**Kick-off: six-axis industrial robot arm with inspection camera**

Integrators who build checking and handling cells for welded-part plants want a floor-standing arm that needs no plinth. It takes a camera around a welded part, or moves small parts between fixtures. We plan 1,500 a year.

**Work**
- It carries 6 kg at the tool flange, camera included. The load's centre lies up to 50 mm ahead of the flange and 50 mm off its axis.
- Reach is 1,371 mm from the first axis to the wrist centre, at the height of the customers' fixture tables, 750 mm. The wrist centre must also get to 1,700 mm above the floor.
- The first three axes turn at 130°/s or more, the wrist axes at 350°/s or more.
- The base turns through at least 300°. With the camera on, the wrist bends at least 100° each way.
- It returns to a taught point within ±0.2 mm at the flange.

**Fits**
- Customers' floor plates are 450 mm square, with four M16 anchors on a 320 mm square.
- The tool face is ISO 9409-1-40-4-M6.
- The controller stands apart. It supplies 200 V three-phase to the motors, 24 V and 5 V. Mean draw is 1 kW.
- The camera takes 24 V at 6 W through a four-pin M12 plug. Its cable must follow the wrist to the ends of its travel.

**Conditions**
- The arm works beside welding, in dust and some spatter, and is sealed to IP54.
- If power fails, it holds its load in any position.
- If control fails, the first three axes must not run past their ends.
- Greasing must not mean taking the arm apart.
- It weighs less than 230 kg, so that the plants' light hoists can set it down.

Processes and suppliers are open.

---

**What the reach asks of the shoulder**

The full 1,371 mm is wanted at table height, so the second axis belongs at 750 mm. I put it 200 mm ahead of the first, make the lower arm 600 mm, and set the forearm 560 mm long and 110 mm above the elbow axis. That gives 200 + 600 + √(560² + 110²) = 1,371 mm. Straight up, the wrist centre gets to 750 + 600 + 571 = 1,921 mm. A low base with its shoulder at 450 mm would stop at 1,621 mm, short of the 1,700 mm asked, and would need the plinth that customers don't want.

The second axis, J2, has the worst static load, with everything level. I estimate 25 kg for the lower arm at 0.30 m, 17 kg for the elbow at 0.66 m, 13 kg for the forearm at 0.96 m, 5 kg for the wrist at 1.21 m, and the 6 kg load at 1.33 m. Together that is 45 kg m, or about 440 N m. The same sum about J3 gives about 130 N m. J5 has about 11 N m, and J4 the same when J5 is bent square.

J2's reducer is rated at 490 N m, which rules out an iron lower arm. The aluminium casting is about 15 kg. In iron of the same shape it would gain some 25 kg at 0.3 m, add 74 N m, and pass the rating. So every casting beyond J2 is A356. The pedestal is grey iron and the turret ductile iron, since their weight loads no motor and the turret takes the blow of the J1 stop.

**Getting the cables through the first axis**

A motor on the J1 axis would be simplest, but it would fill the only path where a harness can turn 340° without dragging outside. I choose a hollow cycloidal reducer of 32.5 to 1 and hang the motor beside the column. A pinion of 25 teeth straight on the centre gear of 108, at module 1.5, would put the motor 100 mm from the axis, inside the column's 116 mm radius. An idler of 62 teeth moves it out to 193 mm. The total is 32.5 × 108/25 = 140.4 to 1. The harness rises through a spindle with a 50 mm bore and twists over some 430 mm.

**Six drives**

J2 and J3 have two-stage cycloidal reducers of 141 and 121 to 1. Spur gears could be made along with the wrist's, but the 2.6 minutes of play that I expect at J4 would be 0.89 mm at the wrist centre if J2 had it, over twice the 0.4 mm band.

- J1: about 62 kg m² stretched out, brought to 150°/s in 0.25 s, needs 650 N m. The peak is 1,200 N m. The 1.2 kW motor turns at 3,510 rpm.
- J2: 440 N m against 490 rated, 160°/s at 3,760 rpm.
- J3: 130 N m against 155 rated, 170°/s at 3,430 rpm, from 0.5 kW.
- J4: two spur stages, 45.3 to 1, give 30 N m and 400°/s.
- J5: three spur stages, 50.2 to 1, give 25 N m and 400°/s. They let the motor lie 158 mm behind the wrist axis.
- J6: a strain wave set of 50 to 1 gives 12 N m against 3 N m, and 520°/s at 4,330 rpm.

The J1 to J5 motors are rated for 4,000 rpm and J6's for 5,000. Each has a spring brake: J2's 8 N m holds 1,128 N m at the joint, and J3's 3 N m holds 363.

The lower arm stands on one side only. A fork would need a second bearing in line at each joint. The reducer's own bearings carry 1,660 N m, more than the 1,200 N m that J1 can throw sideways into them. Ten M12 screws of class 12.9 hold the arm to J2 by friction: 10 × 68 kN × 0.08 × 52 mm = 2,800 N m, even greasy. Their heads would sink into aluminium, so they bear on a hard steel ring.

At J1 a dog on the turret meets a mild steel post 204 mm from the axis. In a fast overrun the post bends at about 13 kN, or 2,650 N m, and is then renewed. With the arm stretched out, J2's bearings may see more than their 1,660 N m in that moment. This stays open: the maker must give their limit for a single blow, and if that is too low, the post must be thinner. J2 and J3 have urethane buffers on hardened pins, which meet urethane pads.

**Making it 1,500 times a year**

The big housings are hollow, with closed rooms that need sand cores. I have all eleven castings made in sand and then milled. They have draft, about 2.5 mm of stock on machined faces, and bearing seats bored in few set-ups. The fork's two J5 seats are bored in one. Gears are 16MnCr5, hobbed, case-hardened and ground to DIN 3962 grade 5; only the large centre gear is 42CrMo4, induction hardened. Flank grinding needs a specialist's machine. Spindles and flanges are turned, flat covers, guards and brackets are laser cut and folded where needed, and the encoder caps are moulded in ABS. Motors, reducers, bearings, seals, plugs and the junction box are bought.

**Leads, spatter and grease**

Two sockets on a rear panel keep power and signals apart, and four C cells there back up the encoders. The J2 leads cross open space next to the weld, so they run in a leather sleeve. The leads of J3 to J6 and of the camera loop round J2 and J3 in conduit, and those of J5 and J6 pass J4 through a 25 mm bore. The J6 leads coil round J5 like a clock spring. The camera cable slides through a guide tube, with 1,720 mm between junction box and camera, so that it can follow all three wrist axes.

J1 to J5 have grease baths with an inlet and an outlet. J6 is packed when it is built. Its housing has a nipple behind the teeth of the strain wave set and a plugged outlet in front of them, so that fresh grease has to pass through the teeth.

**Order of building**

The J1 reducer, centre gear and spindle are built on a bench and lowered into the pedestal. The motor, gear cover and stop follow, then the turret, J2 reducer, lower arm and J2 motor. The elbow comes as a bench unit with its gears. The neck goes on, and the harness is drawn in with bare contacts before the wrist housing closes the way. J6 is built into the wrist body, which then enters the fork. Each of the four large motors comes off from outside by four screws, but the arm must be propped before J2's, J3's or J4's is loosened, because the brake goes with it.

**Check against the brief**

- 6 kg load: not shown yet, since the masses are estimates, to be confirmed by weighing. J2 has only 10% in hand, so growth at the elbow has to be watched. Past 490 N m, the elbow must get lighter or J2's reducer larger.
- Reach and height: met, 1,371 mm at 750 mm, and 1,921 mm up.
- Speeds: met, 150°/s at the slowest main axis and 400°/s at the wrist.
- Travel: met, 340° at the base. The wrist bends 140° by itself and about 120° with the camera mount. J2 turns 145° forward, because the arm would meet the pedestal's round nose at about 150°.
- ±0.2 mm: to be tested. J5's 4.5 minutes is 0.13 mm at the flange. J1's two meshes have 0.24 mm at 81 mm radius; divided by 32.5, that is another 0.13 mm at full stretch. J4's 2.6 minutes add 0.08 mm with J5 bent square. The reducers' play and the bending come on top, and the whole has to be summed against the 0.4 mm band before release.
- Floor plate and tool face: met, with a 380 mm foot, four 18 mm holes on 320 mm, and the ISO face. The camera mount occupies that face while it is fitted.
- Supply: the voltages are met; the mean of 1 kW is to be tested on a real cycle. The camera has its four-pin M12 plug, on 24 V cores laid out for 0.3 A against the 0.25 A that 6 W takes.
- Camera cable: long enough for full wrist travel, but missed at the ends of it. There I estimate that its conduit bends to a 20 mm radius, which is too tight for steady work. Its life is to be tested, and programs should not stay there. The length of the lead, the place of its guide and its way to the camera have still to be worked out together, so that the conduit bends no tighter at the ends of travel than it stands in steady work. The model doesn't have this wider bend.
- IP54 and spatter: to be tested.
- Holding without power: met on all axes. Besides J2 and J3, J4's brake holds 136 N m and J5's 65 against 11, and J6's 16 against 3. J1 lifts nothing.
- End stops: fitted on J1 to J3. With a pad at 160° the lower arm would strike the pedestal's nose first, at about 150°, so J2's front pad meets its buffer at 146°. That leaves 4° for the urethane to give, or 10 mm at the buffer, and costs 14° of travel away from the nose. Whether the urethane can stop the arm in that space must be worked out from its energy at full speed. Low in front the forearm can still strike the pedestal before the stops meet, so the pedestal needs a buffer there, which the model lacks. The blow is to be tested in both cases, also on J2's bearings.
- Greasing: met on all axes. Without its nipple and outlet J6 would have to be opened.
- Mass: 202 kg by estimate, under 230 kg; to be confirmed on the scales.

design.py (build123d, millimetres) builds the pieces and their assembly, and ends with product, the parts list, where each made piece names the folder of its shop programs. Its other words: bodies: what moves as one, the first standing still; joins: how the copies of a body hold; joints: a tree, each at 0 in the pose drawn; couples: gears, screws, belts and cables; order: each copy with the way it comes from, and how far; show: about six seconds of the product at work; stands: false if it is held, hung or bolted down; mounted: what a wall, door or bench holds; yearly: how many are made in a year; spec: the ratings, loads, sizes and flows of such a product; drives: what moves each axis; tools: tool points with their payload; harnesses: wires and cables with their ends, holds and runs, cut to length; tolerances: datums, sizes and fits that matter, by piece. Part 1 of 5:

FILE: design.py
"""Six-axis industrial robot arm, 6 kg at 1,371 mm, on a tall pedestal, with an inspection camera."""
import math
from dataclasses import dataclass, replace
from functools import cache

from build123d import *


# ---------------------------------------------------------------- Axes

SHOULDER_X, SHOULDER_Z = 200, 750
ARM_LENGTH = 600
ELBOW_RISE = 110
FOREARM_LENGTH = 560
FLANGE_X = 100
J1_POSE, J2_POSE, J3_POSE, J5_POSE = 30, -15.5, 43, 62.5  # from the zero marks; J2, J3 and J5 count forward and down
J2_RANGE, J3_RANGE = (-90, 145), (-170, 81)  # at 150 the lower arm would strike the nose of the pedestal

BASE = Location()
SHOULDER = Pos(SHOULDER_X, 0, SHOULDER_Z)
ARM = SHOULDER * Rot(0, J2_POSE, 0)
ELBOW = ARM * Pos(0, 0, ARM_LENGTH) * Rot(0, J3_POSE, 0)
FOREARM = ELBOW * Pos(0, 0, ELBOW_RISE)
WRIST = FOREARM * Pos(FOREARM_LENGTH, 0, 0) * Rot(0, J5_POSE, 0)

# ---------------------------------------------------------------- Shop standards

DRAFT = 1.5
STOCK = 2.5  # on the machined faces of castings
LEAD_IN = 0.5
SEAL_LEAD, SEAL_NOSES = 25, {35: 32, 40: 36.8, 60: 56}  # DIN 3760: the angle of the cone that opens a lip; shaft: the most that its small end may be
PLAY = 0.04  # comes off a spigot
CLOSE = 0.01  # comes off a spigot that centres the strain wave set, g6
TIGHT = 0.01  # goes on a bearing's journal, k5, and on a hardened pin, m6
SHRUNK = 0.02  # goes on the seat of a wheel, which is shrunk on; its key is only a safeguard
SNUG = 0.01  # comes off a bearing's seat, M7
DRIVEN = 0.02  # comes off the hole of a hardened pin
GASKET, GASKET_SHEET = 0.8, 1  # rubber under covers: the gap that it is squeezed to, and as it is cut and drawn
SPONGE, SPONGE_SHEET = 1.3, 2  # the same for soft closed-cell NBR sponge (ASTM D1056 2B1), under covers too light to squeeze solid rubber
PAPER = 0.5  # gasket paper, under the J4 housing
CLAMP_GAP = 0.2  # lets a flange bear on its bearing ring
NIP = 0.02  # by which a picked shim makes a bearing ring stand over its journal
END_FLOAT = 0.4  # behind the sliding bearing of a countershaft
BACKLASH, FINE = 0.04, 0.016  # of a module, off each gear: on the motors' stages, and on the slow stages of the wrist, which leave J4 2.6 and J5 4.5 minutes of play
FLANK_QUALITY = "DIN 3962 grade 5"  # all teeth are ground after hardening
PITCH = {3: 0.5, 4: 0.7, 5: 0.8, 6: 1, 8: 1.25, 10: 1.5, 12: 1.75, 16: 1.5, 20: 1.5, 25: 1.5, 45: 1.5}
CLEARANCE = {3: 3.4, 4: 4.5, 5: 5.5, 6: 6.6, 8: 9, 10: 11, 12: 13.5}
HEAD = {3: 5.5, 4: 7, 5: 8.5, 6: 10, 8: 13, 10: 16, 12: 18}
HEX_KEY = {3: 2.5, 4: 3, 5: 4, 6: 5, 8: 6, 10: 8, 12: 10}
COUNTERBORE = {3: 6.5, 4: 8, 5: 10, 6: 11, 8: 15, 10: 18, 12: 20}
KEYS = {3: (10, 1.8, 1.4), 4: (12, 2.5, 1.8), 6: (14, 3.5, 2.8)}  # DIN 6885, width: length, depth in the shaft and in the hub
GROOVES = {2: (2.8, 1.5), 1.5: (2.1, 1.2), 1: (1.4, 0.8)}  # O-ring cord: width and depth
PLUG = (10, 1, 8)  # DIN 906: thread, pitch, length
CENTRE = ((0, 0),)


# ---------------------------------------------------------------- Features
# A place is a way ("+Z", "-Y"), a level along that axis and a point across it: (y, z), (x, z) or (x, y).

def sign(way):
    return -1 if way[0] == "-" else 1


def point(way, level, at=(0, 0)):
    a, b = at
    return Vector({"X": (level, a, b), "Y": (a, level, b), "Z": (a, b, level)}[way[-1]])


def spot(way, level, at=(0, 0), turn=0):
    """The place whose z points along way."""
    return Plane(point(way, level, at), point(way, 0, (1, 0)), point(way, sign(way))).location * Rot(0, 0, turn)


def polar(radius, angle, about=(0, 0)):
    return about[0] + radius * math.cos(math.radians(angle)), about[1] + radius * math.sin(math.radians(angle))


def bearing_of(here, origin):
    return math.degrees(math.atan2(here[1] - origin[1], here[0] - origin[0]))


def circle_of(count, diameter, first=0, about=(0, 0)):
    return tuple(polar(diameter / 2, first + 360 * k / count, about) for k in range(count))


def grid(firsts, seconds):
    return tuple((a, b) for a in firsts for b in seconds)


def oblong(a0, a1, b0, b1, r):
    """The corner circles of a rounded rectangle."""
    return [(a0 + r, b0 + r, r), (a1 - r, b0 + r, r), (a1 - r, b1 - r, r), (a0 + r, b1 - r, r)]


def octagon(across, r):
    return [(*polar((across / 2 - r) / math.cos(math.pi / 8), 22.5 + 45 * k), r) for k in range(8)]


def mirrored(circles):
    return [(-a, b, r) for a, b, r in reversed(circles)]


def hollow(first, second, r, straight=6):
    """The hollow curve that blends two circles of a belt, with a short straight on each side."""
    a, b = (math.hypot(circle[2] + r, straight) for circle in (first, second))
    c = math.dist(first[:2], second[:2])
    return *polar(a, bearing_of(second, first) - math.degrees(math.acos((a * a + c * c - b * b) / (2 * a * c))), first), -r


def outline(axis, level, circles, inset=0):
    """The face inside a belt laid anticlockwise round circles (a, b, radius); a negative radius is a hollow curve."""
    circles = [(a, b, r - inset) for a, b, r in circles]
    if len(circles) == 1:
        return Face(Wire.make_circle(circles[0][2], Plane(spot(axis, level, circles[0][:2]))))
    normals = [math.degrees(math.atan2(q[1] - p[1], q[0] - p[0]) - math.acos((p[2] - q[2]) / math.dist(p[:2], q[:2])))
               for p, q in zip(circles, circles[1:] + circles[:1])]

    def rim(circle, angle):
        return point(axis, level, polar(circle[2], angle, circle[:2]))

    edges = []
    for k, here in enumerate(circles):
        came, goes = normals[k - 1], normals[k]
        swept = (goes - came) % 360 - (360 if here[2] < 0 else 0)
        edges.append(Edge.make_three_point_arc(rim(here, came), rim(here, came + swept / 2), rim(here, goes)))
        edges.append(Edge.make_line(rim(here, goes), rim(circles[(k + 1) % len(circles)], goes)))
    return Face(Wire(edges))


def prism(axis, start, end, circles, draft=0, edge=0, inset=0):
    """An outline drawn out from start to end; it narrows by the draft, and edge rounds its far rim."""
    foot = outline(axis, start, circles, inset)
    if draft:
        top = outline(axis, end, circles, inset + abs(end - start) * math.tan(math.radians(draft)))
        solid = Solid.make_loft([foot.outer_wire(), top.outer_wire()], ruled=True)
    else:
        solid = Solid.extrude(foot, point(axis, end - start))
    if edge:
        solid = solid.fillet(edge, [e for e in solid.edges() if abs(e.center().dot(point(axis, 1)) - end) < 0.001])
    return solid


def drafted(axis, half, circles, draft=DRAFT):
    """An outline on a mould's parting, drawn out to both sides."""
    return prism(axis, 0, half, circles, draft) + prism(axis, 0, -half, circles, draft)


def flowing(axis, rows, inset=0, ruled=False):
    """A loft through rows of (level, circles)."""
    return Solid.make_loft([outline(axis, level, circles, inset).outer_wire() for level, circles in rows], ruled)


def half_section(points, radius=0):
    """A face of (r, z) corners, to be revolved about z."""
    face = Face(Wire.make_polygon([(r, 0, z) for r, z in points]))
    return face.fillet_2d(radius, [v for v in face.vertices() if v.X > 0]) if radius else face


@dataclass(frozen=True)
class Round:
    """A turned profile along z: from start, steps of (diameter, up to z), outside and inside. Outer corners are chamfered.
    nose: the first larger step enters a lip seal from the side of its spring, and rises as a cone from this diameter, or from the step before it."""
    start: float
    outside: tuple
    inside: tuple = ()
    edge: float = LEAD_IN
    nose: float = 0

    @property
    def end(self):
        return self.outside[-1][1]

    def side(self, inner=False):
        steps = (self.inside or ((0, self.end),)) if inner else self.outside
        air, points, z0, nose = -1 if inner else 1, [], self.start, 0 if inner else self.nose
        for k, (d, z1) in enumerate(steps):
            drops = [air * (d - steps[n][0]) / 2 if 0 <= n < len(steps) else d for n in (k - 1, k + 1)]
            c0, c1 = (max(0, min(self.edge, drop / 2)) if d else 0 for drop in drops)
            run = c0
            if 0 < nose < d:
                c0, nose = drops[0] if k else (d - nose) / 2, 0
                run = c0 / math.tan(math.radians(SEAL_LEAD))
            points += [(d / 2 - air * c0, z0), (d / 2, z0 + run), (d / 2, z1 - c1), (d / 2 - air * c1, z1)]
            z0 = z1
        return list(dict.fromkeys(points))

    def section(self):
        return half_section(self.side() + self.side(True)[::-1])


@dataclass(frozen=True)
class Holes:
    """Like holes that go in against way. kind: drill, counterbore, ream or tap. sink: a counterbore (diameter, height) over the level."""
    way: str
    level: float
    points: tuple
    d: float
    depth: float
    kind: str = "drill"
    through: bool = False
    sink: tuple = ()
    fine: float = 0
    cone: float = 0.36  # of the drill's point, in radii

    @property
    def pitch(self):
        return self.fine or PITCH.get(self.d, 0)

    @property
    def drill(self):
        return {"tap": round(self.d - self.pitch + 0.01, 1), "ream": round(self.d - (0.2 if self.d <= 13 else 0.5), 1)}.get(self.kind, self.d)

    @property
    def drilled(self):
        return self.depth + (0 if self.through else {"tap": 2 * self.pitch, "ream": 1}.get(self.kind, 0))

    def section(self):
        r, core = self.d / 2, self.drill / 2
        top = [(0, self.sink[1]), (self.sink[0] / 2, self.sink[1]), (self.sink[0] / 2, 0)] if self.sink else [(0, 0)]
        flat = self.through or self.kind == "counterbore"
        tip = [(0, -self.depth)] if flat else [(core, -self.depth), (core, -self.drilled), (0, -self.drilled - self.cone * core)]
        return half_section(dict.fromkeys(top + [(r, 0), (r, -self.depth)] + tip))


@dataclass(frozen=True)
class Seat:
    """A stepped bore with a lead-in: steps of (diameter, down to level). cored: the hole that the casting brings."""
    way: str
    level: float
    points: tuple
    steps: tuple
    cored: float = 0
    lead_in: float = LEAD_IN

    def section(self):
        r = self.steps[0][0] / 2
        points, z = [(0, 0), (r + self.lead_in, 0)], -self.lead_in
        for d, level in self.steps:
            points += [(d / 2, z), (d / 2, z := -abs(level - self.level))]
        return half_section(dict.fromkeys(points + [(0, z)]))


def mouth(way, level, at, d):
    """The lead-in at the far end of a bore."""
    return Seat(way, level, (at,), ((d, level - sign(way)),))


def port(way, level, points, wall, sink=()):
    """Holes for grease plugs."""
    return Holes(way, level, points, PLUG[0], wall, "tap", True, sink, PLUG[1])


def mark(way, level, at, d=3, cone=0.6):
    """A zero mark. Two of them face each other across a joint when its axis is at zero, and take the points of the mastering gauge."""
    return Holes(way, level + sign(way) / 2, (at,), d, 2.5, cone=cone)


@dataclass(frozen=True)
class Groove:
    """The groove of an O-ring of that bore in a face."""
    way: str
    level: float
    points: tuple
    bore: float
    cord: float = 2

    @property
    def middle(self):
        return (self.bore + self.cord) / 2

    @property
    def ring_place(self):
        return spot(self.way, self.level, self.points[0]) * Pos(0, 0, self.cord / 2 - GROOVES[self.cord][1])

    def section(self):
        width, depth = GROOVES[self.cord]
        return half_section([(self.middle + side * width / 2, z) for side, z in ((-1, 0), (1, 0), (1, -depth), (-1, -depth))])


@dataclass(frozen=True)
class DowelSlot:
    """Takes the second of two dowels, and is long toward the first."""
    way: str
    level: float
    dowels: tuple
    d: float
    depth: float

    @property
    def floor(self):
        return self.level - sign(self.way) * self.depth

    @property
    def ends(self):
        return [(*polar(side, bearing_of(*self.dowels), self.dowels[1]), self.d / 2) for side in (-0.5, 0.5)]

    def room(self):
        return prism(self.way[1], self.level, self.floor, self.ends)


@dataclass(frozen=True)
class Stop:
    """A urethane pad on a cast abutment. The buffer runs round centre on a track of that radius, and meets the pad at angle; way 1 is anticlockwise."""
    centre: tuple
    track: float
    angle: float
    way: int
    buffer: float
    pad: tuple

    @property
    def floor(self):
        return RING_BACK - self.pad[2]

    def area(self, ahead, behind, inward, outward, r=3):
        """The pad's outline, grown by so much on each side."""
        face, half, pin = self.buffer / 2, self.pad[1] / 2, polar(self.track, self.angle, self.centre)
        along = sorted(self.way * v for v in (face - ahead, face + self.pad[0] + behind))
        return [(*polar(b, self.angle + 90, polar(a, self.angle, pin)), r) for a, b, _ in oblong(-half - inward, half + outward, *along, r)]

    @property
    def place(self):
        middle = polar(self.way * (self.buffer + self.pad[0]) / 2, self.angle + 90, polar(self.track, self.angle, self.centre))
        return spot("+Y", self.floor, middle, 90 - self.angle)


@dataclass(frozen=True)
class Bolts:
    """Screws whose heads bear at level and look along way; grip is what they clamp. Cap screws are class 12.9."""
    way: str
    level: float
    points: tuple
    d: int
    length: float
    grip: float
    standard: str = "ISO4762"

    def clear(self, sunk=0):
        return Holes(self.way, self.level, self.points, CLEARANCE[self.d], self.grip, through=True, sink=(COUNTERBORE[self.d], sunk) if sunk else ())

    def tapped(self, through=0):
        depth = through or self.length - self.grip + 2 * PITCH[self.d]
        return Holes(self.way, self.level - sign(self.way) * self.grip, self.points, self.d, depth, "tap", bool(through))


def upright(feature):
    """The same feature in a round piece that is drawn along z: z stands for +x or -y."""
    flip = -1 if feature.way[1] == "Y" else 1
    return replace(feature, way="+Z" if sign(feature.way) * flip > 0 else "-Z", level=flip * feature.level)


def about(feature, centre):
    return replace(feature, points=tuple((a + centre[0], b + centre[1]) for a, b in feature.points))


def places(feature):
    return [spot(feature.way, feature.level, at) for at in feature.points]


def machine(*features):
    """Cuts holes and seats out of the part that is being built."""
    for feature in features:
        cutter = Solid.revolve(feature.section(), 360, Axis.Z)
        add([cutter.moved(place) for place in places(feature)], mode=Mode.SUBTRACT)


def face_off(way, level):
    """Takes off all that stands beyond level."""
    split(bisect_by=Plane(spot(way, level)), keep=Keep.BOTTOM)


@dataclass(frozen=True)
class Gear:
    """Involute spur teeth, 20 degrees, from z = start to end, with a tooth on +x."""
    module: float
    teeth: int
    start: float
    end: float
    shift: float = 0
    backlash: float = BACKLASH

    @property
    def tip(self):
        return self.module * (self.teeth + 2 + 2 * self.shift)

    def centres(self, other):
        return self.module * (self.teeth + other.teeth) / 2

    def meshed(self, wheel, wheel_turn, bearing):
        """How far this gear is turned when it lies at that bearing from the wheel."""
        return bearing + 180 + (180 - (wheel_turn - bearing) * wheel.teeth) / self.teeth

    def gaps(self):
        """All that lies outside the teeth."""
        angle, pitch = math.radians(20), self.module * self.teeth / 2
        base, top, root = pitch * math.cos(angle), self.tip / 2 + 0.1, self.tip / 2 - 2.25 * self.module
        low = max(base, root + 0.3 * self.module)

        def half(r):
            lean = math.acos(base / r)
            return math.degrees((math.pi / 2 + 2 * self.shift * math.tan(angle) - self.backlash) / self.teeth + math.tan(angle) - angle - math.tan(lean) + lean)

        def at(r, turn):
            return point("Z", self.start, polar(r, turn))

        flank, step, edges = [low + (top - low) * (k / 4) ** 1.5 for k in range(5)], 360 / self.teeth, []
        arcs = (flank[:3], flank[2:]) if self.teeth < 30 else ((low, (low + top) / 2, top),)
        toe = half(low) + math.degrees(0.18 * self.module / root)
        for mid in (k * step for k in range(self.teeth)):
            edges += [Edge.make_three_point_arc(*(at(r, mid + side * half(r)) for r in radii)) for side in (-1, 1) for radii in arcs]
            edges.append(Edge.make_line(at(top, mid - half(top)), at(top, mid + half(top))))
            floor = [at(low, mid + half(low)), at(root, mid + toe), at(root, mid + step - toe), at(low, mid + step - half(low))]
            edges += [Edge.make_line(p, q) for p, q in zip(floor, floor[1:])]
        ring = Face(Wire.make_circle(top + 1, Plane.XY.offset(self.start)), [Wire(edges)])
        return Solid.extrude(ring, (0, 0, self.end - self.start))


@dataclass(frozen=True)
class Key:
    """A parallel key on the +x side of a shaft, with its middle at z."""
    width: int
    shaft: float
    z: float

    @property
    def floor(self):
        return self.shaft / 2 - KEYS[self.width][1]

    @property
    def roof(self):
        return self.shaft / 2 + KEYS[self.width][2]

    @property
    def ends(self):
        return [(0, self.z + side * (KEYS[self.width][0] - self.width) / 2, self.width / 2) for side in (-1, 1)]

    @property
    def place(self):
        return spot("+X", self.floor, (0, self.z), 90)

    def seat(self):
        return prism("X", self.floor, self.roof, self.ends)

    def way(self, start, end):
        return Solid.make_box(self.roof, self.width, end - start, Plane((0, -self.width / 2, start)))


# ---------------------------------------------------------------- Motors and reducers

@dataclass(frozen=True)
class Servo:
    """Flange face on z = 0, shaft up, sockets on +x."""
    side: float
    corner: float
    flange: float
    length: float
    pilot: float
    pilot_height: float
    bolt_circle: float
    screw: int
    shaft: float
    shoulder: float
    tip: float
    rotor: float
    stack: float
    encoder: tuple
    key: Key = None
    end_screw: int = 0
    cap: float = 0

    @property
    def body(self):
        return self.side - 2

    def bolt_points(self, centre=(0, 0), turn=0):
        return circle_of(4, self.bolt_circle, 45 + turn, centre)


LARGE = Servo(130, 162, 14, 200, 110, 6, 145, 8, 19, 18, 36, 64, 70, (84, 36), Key(6, 19, 27), 8, 54)  # J2
SHORT = replace(LARGE, length=172)  # J1: the same windings and brake in a shorter case
MEDIUM = Servo(90, 116, 10, 120, 80, 6, 100, 6, 10, 14, 25.5, 40, 40, (60, 34), Key(3, 10, 19.8), 4, 52)  # J3 and J4
SMALL = Servo(60, 78, 8, 92, 50, 3, 70, 4, 10, 14, 25.5, 28, 32, (50, 18), Key(3, 10, 19.8), 4)  # J5
TINY = Servo(40, 53, 6, 84, 30, 2.5, 46, 3, 8, 9.4, 20, 20, 34, (36, 18), end_screw=3)  # J6
CAP_WALL, CAP_SPIGOT = 2.5, 10
CAP_HOOD = oblong(30, 72, -21, 21, 6)  # of the large cap, over the encoder's lead
CAP_SHIELD, CAP_SHIELD_RISE = [(9, -24, 6), (8, 16, 12), (-16, 8, 12)], 3  # on the end of the medium cap
CASE_FLUTES = (-9, 0, 9)  # along the corners of the medium motors
LARGE_SOCKETS, SOCKET_HEIGHT = (55, 15), 12  # power and encoder, from the rear of the case
ANGLE_SOCKETS, ANGLE_SOCKET_TURNS, ANGLE_SOCKET_RISE, ANGLE_SOCKET_NOSE = ((-10, -108), (11, -92)), (90, -55), 14, 13
PILOT_RING_Z = 3.2
BLOCK_SOCKET_Z, BLOCK_SOCKET_GAP, BLOCK_SOCKET = {SMALL: -86, TINY: -74}, 15, 8  # both sockets look rearward


@dataclass(frozen=True)
class Reducer:
    """Two-stage cycloidal unit; its flange seats on z = 0 and the output looks up."""
    od: float
    pilot: float
    output: float
    sun: float
    case_bolts: Bolts
    output_bolts: Bolts

    @property
    def face_groove(self):
        return Groove("+Y", OUTPUT_Y, CENTRE, self.output - 10)

    @property
    def ring(self):
        """The outline and the window of the hard steel ring that spreads the screws' preload over the aluminium hub."""
        r, half = math.hypot(*self.output_bolts.points[0]), self.output_bolts.d + 0.5
        return [(0, 0, r + half)], [(0, 0, r - half)]


def dowel_hole(bolts):
    """In a reducer's output, between its first two screws."""
    between = polar(math.hypot(*bolts.points[0]), 180 / len(bolts.points))
    return Holes(bolts.way, bolts.tapped().level, (between,), OUTPUT_DOWEL[0], OUTPUT_DOWEL[1] / 2, "ream")


def dowel_slot(bolts, centre=(0, 0)):
    """In the link on that output: the pilot centres it, and the dowel clocks it."""
    hole = about(dowel_hole(bolts), centre)
    return DowelSlot("-" + hole.way[1], hole.level, (centre, *hole.points), hole.d + 0.02, hole.depth + 1)


ARM_FACE, ARM_BACK, ARM_HUB = 90, 155, 115  # y of the ribbed face, the back and the seat of the hub screws
REDUCER_Y, REDUCER_FLANGE, REDUCER_NOSE, OUTPUT_Y = 57, 22, 22, 93
CLAMP_RING, OUTPUT_DOWEL = 5, (8, 20)
J2_REDUCER = Reducer(190, 160, 140, 20, Bolts("+Y", REDUCER_Y + REDUCER_FLANGE, circle_of(12, 175, 15), 8, 35, REDUCER_FLANGE),
                     Bolts("+Y", ARM_HUB + CLAMP_RING, circle_of(10, 104), 12, 45, ARM_HUB + CLAMP_RING - OUTPUT_Y))
J3_REDUCER = Reducer(146, 124, 105, 14, Bolts("+Y", REDUCER_Y + REDUCER_FLANGE, circle_of(14, 136), 6, 35, REDUCER_FLANGE),
                     Bolts("+Y", ARM_HUB + CLAMP_RING, circle_of(10, 78), 8, 40, ARM_HUB + CLAMP_RING - OUTPUT_Y))
CASE_RING_Y = REDUCER_Y - 10
SUN_END = 75  # y at which both input gears end

# ---------------------------------------------------------------- Pedestal and J1

FOOT, FOOT_HEIGHT, ANCHORS = 380, 18, 320
COLUMN_R, COLUMN_WALL, COLLAR_R = 116, 7, 125
CASE_R, CASE_BOTTOM, CASE_FLOOR, CASE_TOP = 194, 416, 424, 452
PANEL_SEAT, PANEL_HALF, PANEL_TOP, PANEL_SHEET = -150, 72, 286, 3
PANEL_X, PANEL_OUTLINE, PANEL_WINDOW = PANEL_SEAT - GASKET, oblong(1 - PANEL_HALF, PANEL_HALF - 1, 38, PANEL_TOP - 4, 5), oblong(-52, 52, 58, PANEL_TOP - 24, 8)
# The motor drives the centre gear through an idler, in a closed room under the reducer; the reducer's output looks up and carries the turret
J1_MOTOR_Z, J1_MOTOR_ANGLE, J1_MOTOR_BOSS, J1_SEAT = 378, 40, 84, 428
J1_WHEEL, J1_IDLER, J1_PINION = Gear(1.5, 108, 398, 410), Gear(1.5, 62, 397, 411), Gear(1.5, 25, LARGE.shoulder, LARGE.tip + 1)
J1_IDLER_AT = polar(J1_WHEEL.centres(J1_IDLER), J1_MOTOR_ANGLE)
J1_MOTOR_AT = polar(J1_IDLER.centres(J1_PINION), J1_MOTOR_ANGLE, J1_IDLER_AT)
WELL_FLOOR, WELL_ROOF, WELL_TOP, WELL_R, WELL_CAP = 393, 415, J1_SEAT + STOCK, 52, (LARGE.pilot, 10)  # the room of idler and pinion
SUMP, SUMP_BOTTOM, SUMP_BORE = 373, 362, 64  # the floor under the centre gear
J1_MOTOR_RECESS = [(*polar(b, J1_MOTOR_ANGLE + 90, polar(a, J1_MOTOR_ANGLE, J1_MOTOR_AT)), r) for a, b, r in oblong(-66.5, 66.5, -78, 78, 41)]
J1_MOTOR_PAD = [(*J1_IDLER_AT, WELL_R + 9), (*J1_MOTOR_AT, J1_MOTOR_BOSS)]
J1_PILOT, J1_OD, J1_FLANGE, J1_NECK, J1_OUTPUT, J1_HOLLOW = 190, 232, 16, 176, 160, 64  # hollow reducer with its own output seal
J1_INPUT_Z, J1_OUTPUT_Z = 414, 482
J1_BEARING, J1_BEARING_Z, J1_SEAL = (60, 78, 10), 386, (60, 80, 8)  # bore, outside, width
J1_SHOULDER, J1_CLIP, J1_CLIP_GROOVE = J1_BEARING_Z + 2 * J1_BEARING[2], (68.6, 2), (57, 2.15)  # DIN 471
# The spindle hangs in the reducer: it carries the centre gear, and keeps the grease from the harness
SPINDLE_TOP, SPINDLE_BORE, SPINDLE_COLLAR, SPINDLE_FIT_Z = J1_OUTPUT_Z - 1, 50, (70, J1_OUTPUT_Z - 5), 445
J1_SPINDLE = Round(SUMP_BOTTOM, ((J1_BEARING[0] - PLAY, J1_BEARING_Z - 1), (J1_BEARING[0] + TIGHT, J1_SHOULDER), (J1_HOLLOW - PLAY, SPINDLE_FIT_Z - 1),
                                 (J1_HOLLOW + 2 * SHRUNK, SPINDLE_COLLAR[1]), (SPINDLE_COLLAR[0], SPINDLE_TOP)), ((SPINDLE_BORE, SPINDLE_TOP),), nose=SEAL_NOSES[J1_SEAL[0]])
J1_CLIP_ROOM = 76  # in the gear's shoulder, where the circlip is opened over the spindle
J1_HUB = Round(J1_BEARING_Z - 3, ((104, J1_WHEEL.start), (J1_WHEEL.tip, J1_WHEEL.end)), ((J1_CLIP_ROOM, J1_BEARING_Z), (J1_BEARING[1] - SNUG, J1_WHEEL.end)), 0.3)
IDLER_BEARING, IDLER_PIN, SHIM = (12, 24, 6), (12, 45), (12, 16, 1)  # a shim lies against each inner ring that has no shoulder
IDLER_BEARINGS_Z, IDLER_GAP = (J1_IDLER.start, J1_IDLER.end - IDLER_BEARING[2]), (J1_IDLER.start - SHIM[2], J1_IDLER.end + SHIM[2] + END_FLOAT)
IDLER_BLANK = Round(J1_IDLER.start, ((J1_IDLER.tip, J1_IDLER.end),),
                    ((IDLER_BEARING[1] - SNUG, J1_IDLER.start + IDLER_BEARING[2]), (21, IDLER_BEARINGS_Z[1]), (IDLER_BEARING[1] - SNUG, J1_IDLER.end)), 0.3)
# The idler's inner rings stand still under their load, and so slide on a g6 pin, which is tight in the casting only
IDLER_HOLE, IDLER_BOSS = Holes("+Z", WELL_TOP, (J1_IDLER_AT,), IDLER_PIN[0] - CLOSE - DRIVEN, IDLER_PIN[1], "ream"), [(*J1_IDLER_AT, 12)]
J1_PINION_BLANK = Round(J1_PINION.start, ((J1_PINION.tip, J1_PINION.end),), ((LARGE.shaft, J1_PINION.end),))
J1_WASHER = (8.4, 23, 4)
COVER_OUTLINE = [(0, 0, 188), (165, 15, 80), (*J1_MOTOR_AT, 76)]
COVER_CROWN, COVER_PAD = [(0, 0, 104), (128, 40, 40), (140, 112, 40)], [(142, -42, 24), (190, 8, 36), (190, 40, 36), (142, 48, 24)]
COVER_Z, COVER_RIM, COVER_TOP, COVER_LAND = CASE_TOP + GASKET, 458, 466, 19
COVER_OPENING = [(x, y, r - COVER_LAND) for x, y, r in COVER_OUTLINE]
COVER_LINE = outline("Z", 0, COVER_OUTLINE, COVER_LAND / 2).outer_wire()
CASE_OUTLINE = [(0, 0, CASE_R), (165, 15, 86), (*J1_MOTOR_AT, 92)]
# The case runs on into a round, hollow nose, whose section is a quarter ellipse (wide, high) below and above its widest line
NOSE_AT, NOSE_R, NOSE_Z, NOSE_BELLY, NOSE_CROWN, NOSE_WALL, NOSE_ROOF = (176, 12), 152, 422, (50, 30), (76, 29), 7, 433
NOSE_ROOT, NOSE_BLEND, NOSE_CHEEK = (CASE_R - 33, -47, 30), 300, (206, -76, 66)  # root: how far out, bearing, radius
# The mild steel post stands through its block in a socket of the pedestal. In a fast overrun it bends over the block at about 13 kN, and is then renewed.
STOP_ANGLE, STOP_R, STOP_BLOCK, STOP_POST = 180 - J1_POSE, 204, (30, 70, 16), (22, 48)
POST_SHANK, POST_SOCKET = 20, 20
STOP_AT = polar(STOP_R, STOP_ANGLE)
STOP_POST_BLANK = Round(-STOP_BLOCK[2] - POST_SOCKET, ((POST_SHANK + 2 * SHRUNK, 0), STOP_POST))
STOP_SCREW_Y = 25
ZERO_X, ZERO_BLOCK = -200, (18, 40, 30)
EYE_POINTS = ((238, -105), (-149, -141), (36, 206))  # three eyes DIN 580 M12 stand round the centre of mass for lifting
EYE_LUGS = [[(*at, 18), (*polar(CASE_R - 36, bearing_of(at, (0, 0))), 30)] for at in EYE_POINTS]
NOSE_BOSS = [(*polar(out, bearing_of(EYE_POINTS[0], NOSE_CHEEK), EYE_POINTS[0]), 13) for out in (0, 20)]  # under the first eye
PANEL_SOCKETS, PANEL_SOCKET, PANEL_CUTOUT = ((-27, 106), (27, 106)), (43, 93, 28), (35, 66)  # size 10 B: power, signals
SOCKET_HOLES, SOCKET_LEVER = grid((-16, 16), (-41.5, 41.5)), 9  # size 10 B, 32 x 83; each has one lever, on its outer side
SCREEN_FRAME, SCREEN_CLAMPS = 8, range(-20, 21, 8)  # behind the signal socket
BATTERY_AT, BATTERY_BOX, BATTERY_OUT, CELL = (-18, 194), 60, 40, (26.2, 50)
CELL_POINTS, CELL_Z, SOCKET_TAIL, J1_RING_Z = circle_of(4, 40, 45), -19, 16, J1_SEAT - 6
BATTERY_LID_BOLT = Bolts("+Z", BATTERY_OUT, CENTRE, 4, 16, 6)
FUSE_AT, FUSE_THREAD, FUSE_TAIL = (30, 240), (12, 1), 26
J1_GLANDS_AT, J1_GLAND_Y = ((0, 218), (0, 188)), 123  # motor and encoder
EARTH_POINTS, EARTH_LUG_X, EARTH_RING = ((-25, 250), (-5, 250)), PANEL_SEAT + 10, 0.8  # behind the panel: protective earth, and the screens
BASE_CLIP_Z, BASE_CLIP_X, BASE_PAD_X, BASE_PAD_Y, BRACKET_SHEET = 95, 9.5, 29, 101, 3  # the harness twists over the 430 above this clip

J1_CASE_BOLTS = Bolts("+Z", J1_SEAT + J1_FLANGE, circle_of(6, 212, 10), 12, 35, J1_FLANGE)
J1_OUTPUT_GROOVE, J1_NECK_RING_Z = Groove("+Z", J1_OUTPUT_Z, CENTRE, J1_OUTPUT - 10), COVER_TOP - 4
J1_GEAR_BOLTS = Bolts("-Z", J1_HUB.start, circle_of(6, 92), 5, 35, J1_HUB.end - J1_HUB.start)
J1_MOTOR_BOLTS = Bolts("-Z", J1_MOTOR_Z - LARGE.flange, LARGE.bolt_points(J1_MOTOR_AT, J1_MOTOR_ANGLE), 8, 25, LARGE.flange)
COVER_BOLTS = Bolts("+Z", COVER_RIM - 1, tuple(tuple(COVER_LINE.position_at((k + 0.88) / 10))[:2] for k in (*range(9), -0.8)), 5, 16, COVER_RIM - 1 - CASE_TOP)
COVER_JACK = Holes("-Z", COVER_Z, (tuple(COVER_LINE.position_at(0.577))[:2],), 5, COVER_RIM - COVER_Z + 0.5, "tap", True)  # a screw in it lifts the cover off its gasket
STOP_BOLTS = Bolts("+Z", CASE_TOP + STOP_BLOCK[2], circle_of(2, 2 * STOP_SCREW_Y, STOP_ANGLE + 90, STOP_AT), 8, 30, STOP_BLOCK[2])
STOP_LUG = [(*STOP_BOLTS.points[1], 17), (*STOP_BOLTS.points[0], 17), (ZERO_X + 3, -14, 14), (-150, 40, 30)]
POST_HOLE = Holes("+Z", CASE_TOP, (STOP_AT,), POST_SHANK + 0.5, POST_SOCKET + 1, "counterbore")
ZERO_BOLTS = Bolts("+Z", CASE_TOP + 20, grid((ZERO_X,), (-11, 11)), 6, 35, 20)
BLOCK_CORNER = 4
STOP_BLOCK_HOLES = [Seat("+Z", STOP_BLOCK[2], CENTRE, ((POST_SHANK, 0),)),
                    Holes("+Z", STOP_BLOCK[2], grid((0,), (-STOP_SCREW_Y, STOP_SCREW_Y)), CLEARANCE[8], STOP_BLOCK[2], through=True)]
ZERO_BLOCK_HOLES = replace(about(ZERO_BOLTS.clear(ZERO_BLOCK[2] - ZERO_BOLTS.grip), (-ZERO_X, 0)), level=ZERO_BOLTS.grip)
PANEL_ROWS = (48, 122, 198, 272)  # the lowest and the highest row have a middle screw
PANEL_BOLTS = Bolts("-X", PANEL_X - PANEL_SHEET, grid((-62, 62), PANEL_ROWS) + grid((0,), (PANEL_ROWS[0], PANEL_ROWS[-1])), 5, 12, PANEL_SHEET + GASKET)
SOCKET_BOLTS = Bolts("-X", PANEL_X - PANEL_SHEET - 4, tuple((y + dy, z + dz) for y, z in PANEL_SOCKETS for dy, dz in SOCKET_HOLES), 4, 8, 4)
BATTERY_BOLTS = replace(SOCKET_BOLTS, points=circle_of(2, BATTERY_BOX + 10, 90, BATTERY_AT))
BASE_BRACKET_BOLTS = Bolts("+Y", COLUMN_R, grid((BASE_PAD_X,), (BASE_CLIP_Z - 9, BASE_CLIP_Z + 9)), 5, 20, COLUMN_R - BASE_PAD_Y)
BASE_PAD, BASE_BRACKET_HOLES = [(*at, 10) for at in BASE_BRACKET_BOLTS.points], BASE_BRACKET_BOLTS.clear(STOCK)
PANEL_THREADS = [SOCKET_BOLTS.tapped(PANEL_SHEET), BATTERY_BOLTS.tapped(PANEL_SHEET)]
# Grease goes in beside the pinion, past the gears, up through the reducer, and out by a pipe from its flange
J1_NIPPLE = Holes("+Y", J1_MOTOR_AT[1] + J1_MOTOR_BOSS + 3, ((J1_MOTOR_AT[0], 402),), 6, J1_MOTOR_BOSS + 5 - LARGE.pilot / 2, "tap", True)
DRAIN_PIPE, DRAIN_AT = (14, 92), ((0, J1_SEAT + J1_FLANGE / 2),)
J1_CASE_PORT = port("+Y", J1_OD / 2, DRAIN_AT, (J1_OD - J1_OUTPUT) / 2)
J1_DRAIN = port("+Y", J1_CASE_PORT.level + DRAIN_PIPE[1], DRAIN_AT, PLUG[2] + 2)
DRAIN_HOLE = Holes("+Y", CASE_R + 3, DRAIN_AT, DRAIN_PIPE[0] + 0.5, 29, through=True)
J1_GLANDS = Holes("+Y", J1_GLAND_Y, J1_GLANDS_AT, 16, 16, "tap", True)
BASE_EARTH_BOLT = Bolts("-X", EARTH_LUG_X + 1 - EARTH_RING, EARTH_POINTS, 5, 10, EARTH_RING)
BASE_EARTH_SEAT = replace(BASE_EARTH_BOLT.tapped(8), sink=(12, 1))  # spot-faced, kept bare, and sealed with contact grease
ANCHOR_HOLES = Holes("-Z", 0, grid((-ANCHORS / 2, ANCHORS / 2), (-ANCHORS / 2, ANCHORS / 2)), 18, FOOT_HEIGHT, through=True)  # M16
FOOT_TOOLING = Holes("+Z", FOOT_HEIGHT, grid((-130, -105, 105, 130), (-178, 178)), 6.6, FOOT_HEIGHT + 5, through=True)
CASE_TOOLING = Holes("+Z", CASE_TOP, EYE_POINTS, 6.6, 61, through=True)
PEDESTAL_BORES = [Seat("+Z", WELL_TOP, CENTRE, ((J1_OD + 4, J1_SEAT),), J1_PILOT - 2 * STOCK, 0),
                  Seat("+Z", J1_SEAT, CENTRE, ((J1_PILOT, J1_INPUT_Z - 1),), J1_PILOT - 2 * STOCK),
                  Seat("+Z", SUMP, CENTRE, ((J1_SEAL[1], SUMP - J1_SEAL[2]),), SUMP_BORE),
                  Seat("+Z", WELL_TOP, (J1_MOTOR_AT,), ((LARGE.pilot, J1_MOTOR_Z - 5),), LARGE.pilot - 2 * STOCK, 0), IDLER_HOLE]
PEDESTAL_TOP = [J1_CASE_BOLTS.tapped(), COVER_BOLTS.tapped(), STOP_BOLTS.tapped(), POST_HOLE]
ZERO_THREADS, EYE_THREADS = ZERO_BOLTS.tapped(30), Holes("+Z", CASE_TOP, EYE_POINTS, 12, 23, "tap")
J1_MOTOR_THREADS = [replace(J1_MOTOR_BOLTS.tapped(WELL_FLOOR - J1_MOTOR_Z), points=J1_MOTOR_BOLTS.points[1:3]), replace(J1_MOTOR_BOLTS.tapped(), points=J1_MOTOR_BOLTS.points[::3])]
FOOT_ACCESS = replace(ANCHOR_HOLES, points=J1_MOTOR_THREADS[0].points)  # drill, tap and gauge reach the motor's inner threads through the foot
J1_MOTOR_MOUTH = mouth("-Z", J1_MOTOR_Z, J1_MOTOR_AT, LARGE.pilot)
COVER_SEAT = Seat("-Z", COVER_TOP - 8, CENTRE, ((J1_NECK, COVER_TOP + 0.5),), J1_NECK - 2 * STOCK)  # centres the cover on the reducer

# ---------------------------------------------------------------- Turret and J2

DRUM_R, DRUM_BOTTOM, DRUM_FLOOR, DRUM_TOP, DRUM_MOUTH = 94, 469, 502, 543, 63
DRUM_ROWS = [(z, [(0, 0, DRUM_R - edge), (rear + 26, 18, 26 - edge), (rear + 26, -18, 26 - edge)]) for z, rear, edge in
             ((DRUM_BOTTOM - STOCK, -94, 0), (DRUM_TOP - 16, -122, 0), (DRUM_TOP - 2, -123, 0), (DRUM_TOP, -123, 2))]
RING_R, RING_FRONT, RING_BACK, RING_RECESS = 102, -45, ARM_FACE - 3, 91
J2_MOTOR_Y, TURRET_WALL = -15, 8
J2_AT = (SHOULDER_X, SHOULDER_Z)
LEG_SECTIONS = ((476, 40, 92, -25, 88), (545, 72, 162, -34, 110), (615, 86, 224, 6, 104), (685, 94, 272, 50, 74), (770, 103, 294, 100, 74))
LEG_FRONT_WALL = (14, 14, 4, 2, 0)  # what the sloping front has more than the other walls; it roots the stop dog
LEG_ROWS, LEG_ROOM_ROWS = ([(z, [(near + 10, -31, 10), (front - more - 10, -31, 10), (front - more - 10, 62, 10), (rear + 12, far - 12, 12)])
                            for (z, near, front, rear, far), more in zip(LEG_SECTIONS, walls)] for walls in ([0] * len(LEG_SECTIONS), LEG_FRONT_WALL))
DOG_HALF, DOG_TIP, DOG_BUMPER = 12, STOP_R + 12, (20, 5, 10)  # bumper: across, high, its stud's length
DOG_OUTLINE = [(90, 483, 6), (DOG_TIP - 6, 493, 6), (DOG_TIP - 6, 512, 6), (160, 562, 6)]
DOG_THREAD = Holes("+Y", DOG_HALF, ((STOP_R, 499),), 6, 2 * DOG_HALF, "tap", True)
TURRET_COVER_R, TURRET_COVER_SHEET, TURRET_GASKET, TURRET_GASKET_SHEET = 80, 4, 2.7, 4  # the gasket is sponge, and thick for the cast face under it
TURRET_COVER_TOP = DRUM_TOP + TURRET_GASKET + TURRET_COVER_SHEET
TURRET_GLAND = Holes("+Y", 106, ((0, 524),), 25, 12, "tap")  # the harness leaves the drum here
TUNNEL = Holes("+Y", TURRET_GLAND.level, TURRET_GLAND.points, TURRET_GLAND.drill, 47, through=True, sink=(36, 2))
LEG_WINDOW = [(134, 636, 13), (160, 626, 13)]
# Each buffer is a urethane sleeve on a hardened pin that stands deep in the arm. Just past the range it meets a urethane pad, which takes the blow.
J2_BUFFERS, J3_BUFFER, J2_SLEEVE, J3_SLEEVE = ((-50, 140), (50, 140)), (0, 497), (30, 24), (22, 18)
J2_STOP_PIN, J3_STOP_PIN, J2_PAD, J3_PAD = (20, 80), (12, 50), (25, 32, 23), (12, 24, 17)  # pins ISO 8735; pads: thick, wide, high
J2_STOPS = [Stop(J2_AT, math.hypot(*at), bearing_of(at, (0, 0)) - end + way, way, J2_SLEEVE[0], J2_PAD) for at, end, way in zip(J2_BUFFERS, J2_RANGE, (1, -1))]
J3_STOPS = [Stop((0, 0), ARM_LENGTH - J3_BUFFER[1], end + way - 90, way, J3_SLEEVE[0], J3_PAD) for end, way in zip(J3_RANGE, (-1, 1))]
SLEEVE_AT, SLEEVE_ANGLE, SLEEVE_CLOTH, FOLD_FADE = (0, -14), -40, 1, 12
SLEEVE_FOOT_R, SLEEVE_CUFF, SLEEVE_TOP = 20, (224, 288, 37), 136  # the foot is tied on the gland, and the cuff lies round the plugs, against the motor
SLEEVE_TIE, SLEEVE_TIE_Z, SLEEVE_TIE_HEAD = (4.8, 1.3), 7, (8, 6)  # width and thickness of its strap; its head lies behind the sleeve
# Sections of the sleeve: a point of each seam (along it, above the cover), and its half thickness.
SLEEVE_ROWS = [*((-SLEEVE_FOOT_R, z, SLEEVE_FOOT_R, z, SLEEVE_FOOT_R) for z in (0, 8, 16)), (-16, 36, 25, 26, 20), (4, 58, 38, 33, 21), (39, 74, 58, 37, 21), (78, 79, 84, 35, 21),
               (112, 82, 116, 18, 26), (146, 87, 152, -6, 31), (178, 93, 190, -20, 35), (200, 99, 223, -10, 38), (212, 105, 252, 30, 40), (220, 113, 274, 72, 40),
               (223, 124, 285, 108, 38), (SLEEVE_CUFF[0], SLEEVE_TOP, SLEEVE_CUFF[1], SLEEVE_TOP, SLEEVE_CUFF[2])]
# Folds of the cloth: from, to, width, and depth as a share of the thickness.
BACK_FOLDS = [((212, 72), (211, 4), 7, 0.3), ((140, 62), (198, 70), 10, 0.26), ((150, 22), (194, 12), 6, 0.14), ((76, 60), (136, 42), 5, 0.13),
              ((20, 30), (-2, 46), 4, 0.16), ((38, 36), (28, 60), 4, 0.15), ((60, 41), (62, 56), 5, 0.12)]
FRONT_FOLDS = BACK_FOLDS + [((232, 140), (214, 80), 10, 0.42), ((156, 46), (198, 48), 4, 0.12), ((168, 35), (198, 38), 4, -0.08), ((260, 72), (232, 18), 5, 0.17),
                            ((254, 112), (240, 68), 5, 0.12)]

TURRET_BOLTS = Bolts("+Z", DRUM_FLOOR, circle_of(10, 104), 12, 40, DRUM_FLOOR - J1_OUTPUT_Z)
TURRET_NOSE_HOLE = Holes("+Z", DRUM_TOP, ((-99, -9),), 6, 10, "tap")
SLEEVE_GLAND = Holes("+Z", TURRET_COVER_TOP, (SLEEVE_AT,), 25, TURRET_COVER_SHEET, "tap", True)
TURRET_COVER_BOLTS = Bolts("+Z", TURRET_COVER_TOP, tuple(polar(71, 125 + 33 * k) for k in (0, 1, 2, 3, 7.5, 9)), 6, 16, TURRET_COVER_TOP - DRUM_TOP)  # the last two, behind the sleeve
J2_MOTOR_BOLTS = Bolts("-Y", J2_MOTOR_Y - LARGE.flange, LARGE.bolt_points(J2_AT), 8, 25, LARGE.flange)
TURRET_FOOT = [Seat("-Z", DRUM_BOTTOM, CENTRE, ((J1_OUTPUT, J1_OUTPUT_Z), (SPINDLE_BORE, DRUM_FLOOR + 4)), SPINDLE_BORE - 2 * STOCK),
               Holes("-Z", J1_OUTPUT_Z, TURRET_BOLTS.points, CLEARANCE[12], TURRET_BOLTS.grip + STOCK, through=True)]
TURRET_SLOT, TURRET_SPOT_FACES = dowel_slot(TURRET_BOLTS), Holes("+Z", DRUM_FLOOR + STOCK, TURRET_BOLTS.points, COUNTERBORE[12], STOCK, "counterbore")
TURRET_BACK = [Seat("+Y", RING_BACK, (J2_AT,), ((J2_REDUCER.od + 2, REDUCER_Y),), J2_REDUCER.pilot - 2 * STOCK),
               Seat("+Y", REDUCER_Y, (J2_AT,), ((J2_REDUCER.pilot, REDUCER_Y - 26),), J2_REDUCER.pilot - 2 * STOCK), about(J2_REDUCER.case_bolts.tapped(), J2_AT),
               Seat("+Y", J2_MOTOR_Y + 20, (J2_AT,), ((LARGE.pilot, J2_MOTOR_Y - STOCK),), LARGE.pilot - 2 * STOCK, 0)]
J2_DRAIN = port("+X", SHOULDER_X + RING_R + 1, ((19, SHOULDER_Z),), 10)
J2_MOTOR_RECESS, J2_MOTOR_MOUTH = [(*J2_AT, LARGE.corner / 2 + 3)], mouth("-Y", J2_MOTOR_Y, J2_AT, LARGE.pilot)

# ---------------------------------------------------------------- Lower arm

ARM_SIDE = [(560, 335, -498), (211, 452, -150)]
ARM_OUTLINE = [(0, 0, 110), *ARM_SIDE, (0, ARM_LENGTH, 89), *mirrored(ARM_SIDE)]
J3_AT, ARM_PARTING = (0, ARM_LENGTH), ARM_BACK - 9
# Pockets between the ribs, as (corner circles, depth); those at the side are mirrored.
ARM_POCKETS = [([(0, 384, 7), (33, 476, 7), (-33, 476, 7)], 14), ([(-36, 219, 7), (36, 219, 7), (0, 315, 7)], 14), (oblong(-23, 23, 120, 203, 7), 14)]
ARM_SIDE_POCKETS = [([(47, 258, 8), (45, 440, 8), (17, 352, 8)], 12), ([(47, 258, 7), (45, 440, 7)], 42),
                    ([(38, 174, 7), (58, 174, 7), (52, 196, 7), (38, 196, 7)], 52), ([(43, 115, 6), (85, 80, 6), (72, 118, 6)], 45),
                    ([(27, 505, 6), (52, 497, 6), (58, 517, 6)], 36)]
ARM_BACK_POCKETS = [oblong(-24, 24, 95, 200, 10), oblong(-27, 27, 235, 425, 10), oblong(-44, 44, 458, 482, 10)]
ARM_BACK_DEPTH, ARM_CLIPS_Z = 41, (218, 442)
GUARD_Z, GUARD_HALF, GUARD_BRIM, GUARD_HEIGHT, GUARD_SHEET = (228, 432), 22, 46, 28, 1.5
GUARD_BOLTS = Bolts("+Y", ARM_BACK + GUARD_SHEET, grid((-37, 37), (GUARD_Z[0] + 32, GUARD_Z[1] - 32)), 5, 10, GUARD_SHEET)
J2_PIN_HOLES, J3_PIN_HOLES = (Holes("-Y", ARM_FACE, points, d - DRIVEN, length - sleeve[1], "ream")
                              for points, (d, length), sleeve in ((J2_BUFFERS, J2_STOP_PIN, J2_SLEEVE), ((J3_BUFFER,), J3_STOP_PIN, J3_SLEEVE)))
ARM_NIPPLES = Holes("+Y", ARM_HUB, ((0, 0), J3_AT), 6, ARM_HUB - OUTPUT_Y, "tap", True)
ARM_EARTH_BOLT = Bolts("+Y", ARM_BACK - ARM_BACK_DEPTH - 1 + EARTH_RING, ((0, 350),), 5, 10, EARTH_RING)  # under the guard
ARM_EARTH_SEAT = replace(ARM_EARTH_BOLT.tapped(), sink=BASE_EARTH_SEAT.sink)
ARM_HUBS = (((0, 0), J2_REDUCER), (J3_AT, J3_REDUCER))

ARM_FRONT = [*(Seat("-Y", ARM_FACE, (at,), ((reducer.output, OUTPUT_Y),)) for at, reducer in ARM_HUBS), J2_PIN_HOLES, J3_PIN_HOLES]
ARM_SLOTS = [dowel_slot(reducer.output_bolts, at) for at, reducer in ARM_HUBS]

# ---------------------------------------------------------------- Elbow, J3 and J4

ELBOW_R, J3_MOTOR_Y = 86, 0
GEARBOX_REAR, GEARBOX_WALL, GEARBOX_FACE, GEARBOX_LID, GEARBOX_NOSE = 55, 67, 110, 124, 173
GEARBOX_RIM = GEARBOX_FACE - PAPER
MOTOR_PINION = Gear(1, 20, MEDIUM.shoulder, MEDIUM.tip + 0.5)  # J4 and J5
J4_FIRST, J4_PINION, J4_WHEEL = Gear(1, 108, 70, 80), Gear(1.25, 13, 92, 108, 0.35, FINE), Gear(1.25, 109, 93, 107, -0.35, FINE)
J4_MOTOR_OFFSET, J4_MOTOR_ANGLE = 68, 164
J4_COUNTER_OFFSET = J4_WHEEL.centres(J4_PINION)
J4_COUNTER_ANGLE = J4_MOTOR_ANGLE + math.degrees(math.acos(
    (J4_MOTOR_OFFSET ** 2 + J4_COUNTER_OFFSET ** 2 - J4_FIRST.centres(MOTOR_PINION) ** 2) / (2 * J4_MOTOR_OFFSET * J4_COUNTER_OFFSET)))
J4_AT = (0, ELBOW_RISE)
J4_MOTOR_AT, J4_COUNTER_AT = polar(J4_MOTOR_OFFSET, J4_MOTOR_ANGLE, J4_AT), polar(J4_COUNTER_OFFSET, J4_COUNTER_ANGLE, J4_AT)
GEARBOX_OUTLINE, GEARBOX_LAND = [(*J4_AT, 84), (*J4_MOTOR_AT, 64), (*J4_COUNTER_AT, 71)], 13
COUNTER_BEARING, J4_BEARING, J4_SEAL, J4_TAIL_SEAL = (10, 22, 6), (50, 72, 12), (70, 90, 10), (35, 47, 7)
J4_BEARINGS_X, J4_NUT, J4_KEY, J4_FIRST_KEY = (112, 148), (45, 65, 10), Key(6, 48, 102.8), Key(4, 12, 75.5)
J4_SHOULDER, NECK_START, NECK_END = J4_BEARINGS_X[1] + J4_BEARING[2], 176, 333
J4_SPINDLE = Round(GEARBOX_REAR - 2, ((J4_TAIL_SEAL[0], 81), (J4_NUT[0], J4_WHEEL.start + 3), (J4_KEY.shaft + SHRUNK, J4_BEARINGS_X[0] + 1), (J4_BEARING[0] + TIGHT, J4_SHOULDER),
                                      (57, J4_SHOULDER + 4), (J4_SEAL[0] - PLAY, NECK_START + 4)), ((25, NECK_START + 4),), nose=SEAL_NOSES[J4_TAIL_SEAL[0]])
# Both bearings sit in one bore. The nut clamps wheel, inner rings and spacer solid, and the retainer the outer rings and their spacer;
# the two spacers are ground as a pair, and alone set the preload
J4_SPACER = Round(J4_BEARINGS_X[0] + J4_BEARING[2], ((57, J4_BEARINGS_X[1]),), ((J4_BEARING[0] + 0.1, J4_BEARINGS_X[1]),), 0.3)
J4_OUTER_SPACER = Round(J4_SPACER.start, ((J4_BEARING[1] - 0.1, J4_SPACER.end),), ((66, J4_SPACER.end),), 0.3)
J4_RETAINER, J4_RETAINER_SEAT = (66, 94, 2), J4_BEARINGS_X[0] + CLAMP_GAP
J4_WASHER, J4_TAB = (56, 69, 1.25), (6, 20)  # MB9: ring, over its teeth, thickness; width and radius of its tab
J4_NUT_X, TAB_SLOT, TAB_FLOOR = J4_WHEEL.start - J4_WASHER[2] - J4_NUT[2], [(0, 79, 3.5), (0, J4_WHEEL.start - 1, 3.5)], 19.5
J4_COUNTER_X = (GEARBOX_WALL - COUNTER_BEARING[2], GEARBOX_FACE + 1)
J4_COUNTERSHAFT = Round(J4_COUNTER_X[0], ((10 + TIGHT, GEARBOX_WALL), (11.98, GEARBOX_WALL + 1), (J4_FIRST_KEY.shaft + SHRUNK, 84), (13.8, J4_PINION.start), (J4_PINION.tip, J4_PINION.end),
                                          (13.5, J4_COUNTER_X[1]), (10 + TIGHT, J4_COUNTER_X[1] + COUNTER_BEARING[2])), edge=0.3)
J4_FIRST_BLANK = Round(GEARBOX_WALL + 1, ((22, J4_FIRST.start), (J4_FIRST.tip, J4_FIRST.end), (22, 84)), ((12, 84),), 0.3)
J4_WHEEL_BLANK = Round(J4_WHEEL.start, ((J4_WHEEL.tip, J4_WHEEL.end), (58, J4_BEARINGS_X[0])), ((J4_KEY.shaft, J4_BEARINGS_X[0]),), 0.3)
MOTOR_PINION_BLANK = Round(MOTOR_PINION.start, ((MOTOR_PINION.tip, MOTOR_PINION.end),), ((MEDIUM.shaft, MOTOR_PINION.end),), 0.3)
PINION_BOLT = Bolts("+Z", MOTOR_PINION.end + 1, CENTRE, 4, 10, 1.5)
SPINDLE_GROMMET = Round(-2, ((31, 0), (26, 4), (24, 9), (26, 13)), ((20, 11), (9.5, 13)))  # flange, two ribs and a greased lip that turns on the sleeve of the harness
BOX_PAD_Y, TOP_PAD_Z, FIN_HALF = -134, 198, 5
GUIDE_Y, GUIDE_Z, GUIDE_X, GUIDE_TUBE = -58, 267, (0, 354), (25, 2)
POST_X, POST_FOOT, POST_WIDE, POST_TOP, POST_SLIT = 98, (18, 76, 10), 36, 298, 2
POST_SIDE = [(POST_FOOT[1] / 2 - 1, TOP_PAD_Z + 1, 1), (POST_FOOT[1] / 2 - 1, TOP_PAD_Z + POST_FOOT[2] - 1, 1), (POST_WIDE / 2 + 4.5, TOP_PAD_Z + POST_FOOT[2] + 4.5, -4.5),
             (POST_WIDE / 2 - 3, POST_TOP - 3, 3)]
POST_OUTLINE = [(GUIDE_Y + y, z, r) for y, z, r in POST_SIDE + mirrored(POST_SIDE)]
ELBOW_FACE = J3_MOTOR_Y - STOCK  # as cast round the motor's seat
J3_MOTOR_RECESS = oblong(-50, 50, -50, 50, 28)
J4_MOTOR_RECESS = oblong(J4_MOTOR_AT[0] - 47, J4_MOTOR_AT[0] + 47, J4_MOTOR_AT[1] - 47, J4_MOTOR_AT[1] + 47, 10)

J3_MOTOR_BOLTS = Bolts("-Y", J3_MOTOR_Y - MEDIUM.flange, MEDIUM.bolt_points(), 6, 20, MEDIUM.flange)
J4_MOTOR_BOLTS = Bolts("-X", GEARBOX_REAR - MEDIUM.flange, MEDIUM.bolt_points(J4_MOTOR_AT), 6, 20, MEDIUM.flange)
J4_MOTOR_THREADS = J4_MOTOR_BOLTS.tapped(GEARBOX_WALL - GEARBOX_REAR)


def on_gearbox_land(*spots):
    return tuple(polar(GEARBOX_OUTLINE[k][2] - 7.5, angle, GEARBOX_OUTLINE[k][:2]) for k, angle in spots)


GEARBOX_BOLTS = Bolts("+X", GEARBOX_LID - 4, on_gearbox_land((0, -45), (0, 5), (0, 55), (1, 95), (1, 160), (2, 185), (2, 235), (2, 285)), 5, 20, GEARBOX_LID - 4 - GEARBOX_RIM)
GEARBOX_DOWELS, DOWEL = on_gearbox_land((0, 30), (2, 210)), (4, 12)
J4_RETAINER_BOLTS = Bolts("-X", J4_BEARINGS_X[0] - J4_RETAINER[2], circle_of(7, 84, J4_COUNTER_ANGLE, J4_AT), 4, 10, J4_RETAINER[2] + CLAMP_GAP, "ISO7380")  # set with thread lock
DOWEL_SLIP = (DOWEL[0] + 0.02, DOWEL[1] / 2 + 1)  # width and depth in the piece that comes off
POST_BOLTS = Bolts("+Z", TOP_PAD_Z + POST_FOOT[2], grid((POST_X,), (GUIDE_Y - 29.5, GUIDE_Y + 29.5)), 8, 20, POST_FOOT[2])
TOP_PAD_HOLES = replace(POST_BOLTS.tapped(), points=POST_BOLTS.points + about(POST_BOLTS, (-28, 0)).points)
TOP_PAD_RIB = [(POST_BOLTS.points[1][1], TOP_PAD_Z - 9.5, 10)]  # in the roof of the gear case: it keeps the inner threads out of the grease
POST_CLAMP_BOLT = Bolts("-Y", GUIDE_Y - POST_WIDE / 2, ((POST_X, GUIDE_Z + 22),), 5, 35, (POST_WIDE + POST_SLIT) / 2)
POST_CLAMP_THREAD = POST_CLAMP_BOLT.tapped((POST_WIDE - POST_SLIT) / 2)
POST_BORE = Seat("+X", POST_X + POST_FOOT[0] / 2, ((GUIDE_Y, GUIDE_Z),), ((GUIDE_TUBE[0], POST_X - POST_FOOT[0] / 2),))
ELBOW_BRACKET_BOLTS = Bolts("-Y", ELBOW_FACE - BRACKET_SHEET, (polar(74, 132), polar(74, 150)), 5, 12, BRACKET_SHEET)
ELBOW_BACK = [Seat("+Y", RING_BACK, CENTRE, ((J3_REDUCER.od + 2, REDUCER_Y),), J3_REDUCER.pilot - 2 * STOCK),
              Seat("+Y", REDUCER_Y, CENTRE, ((J3_REDUCER.pilot, REDUCER_Y - 26),), J3_REDUCER.pilot - 2 * STOCK), J3_REDUCER.case_bolts.tapped(),
              Seat("+Y", J3_MOTOR_Y + 18, CENTRE, ((MEDIUM.pilot, J3_MOTOR_Y - STOCK),), MEDIUM.pilot - 2 * STOCK, 0)]
J3_MOTOR_MOUTH, J4_MOTOR_MOUTH = mouth("-Y", J3_MOTOR_Y, (0, 0), MEDIUM.pilot), mouth("-X", GEARBOX_REAR, J4_MOTOR_AT, MEDIUM.pilot)
ELBOW_SIDE = [J3_MOTOR_BOLTS.tapped(), ELBOW_BRACKET_BOLTS.tapped(), Holes("-Y", ELBOW_FACE, tuple(polar(74, a) for a in (215, 262, 275, 320)), 4, 6, "tap")]
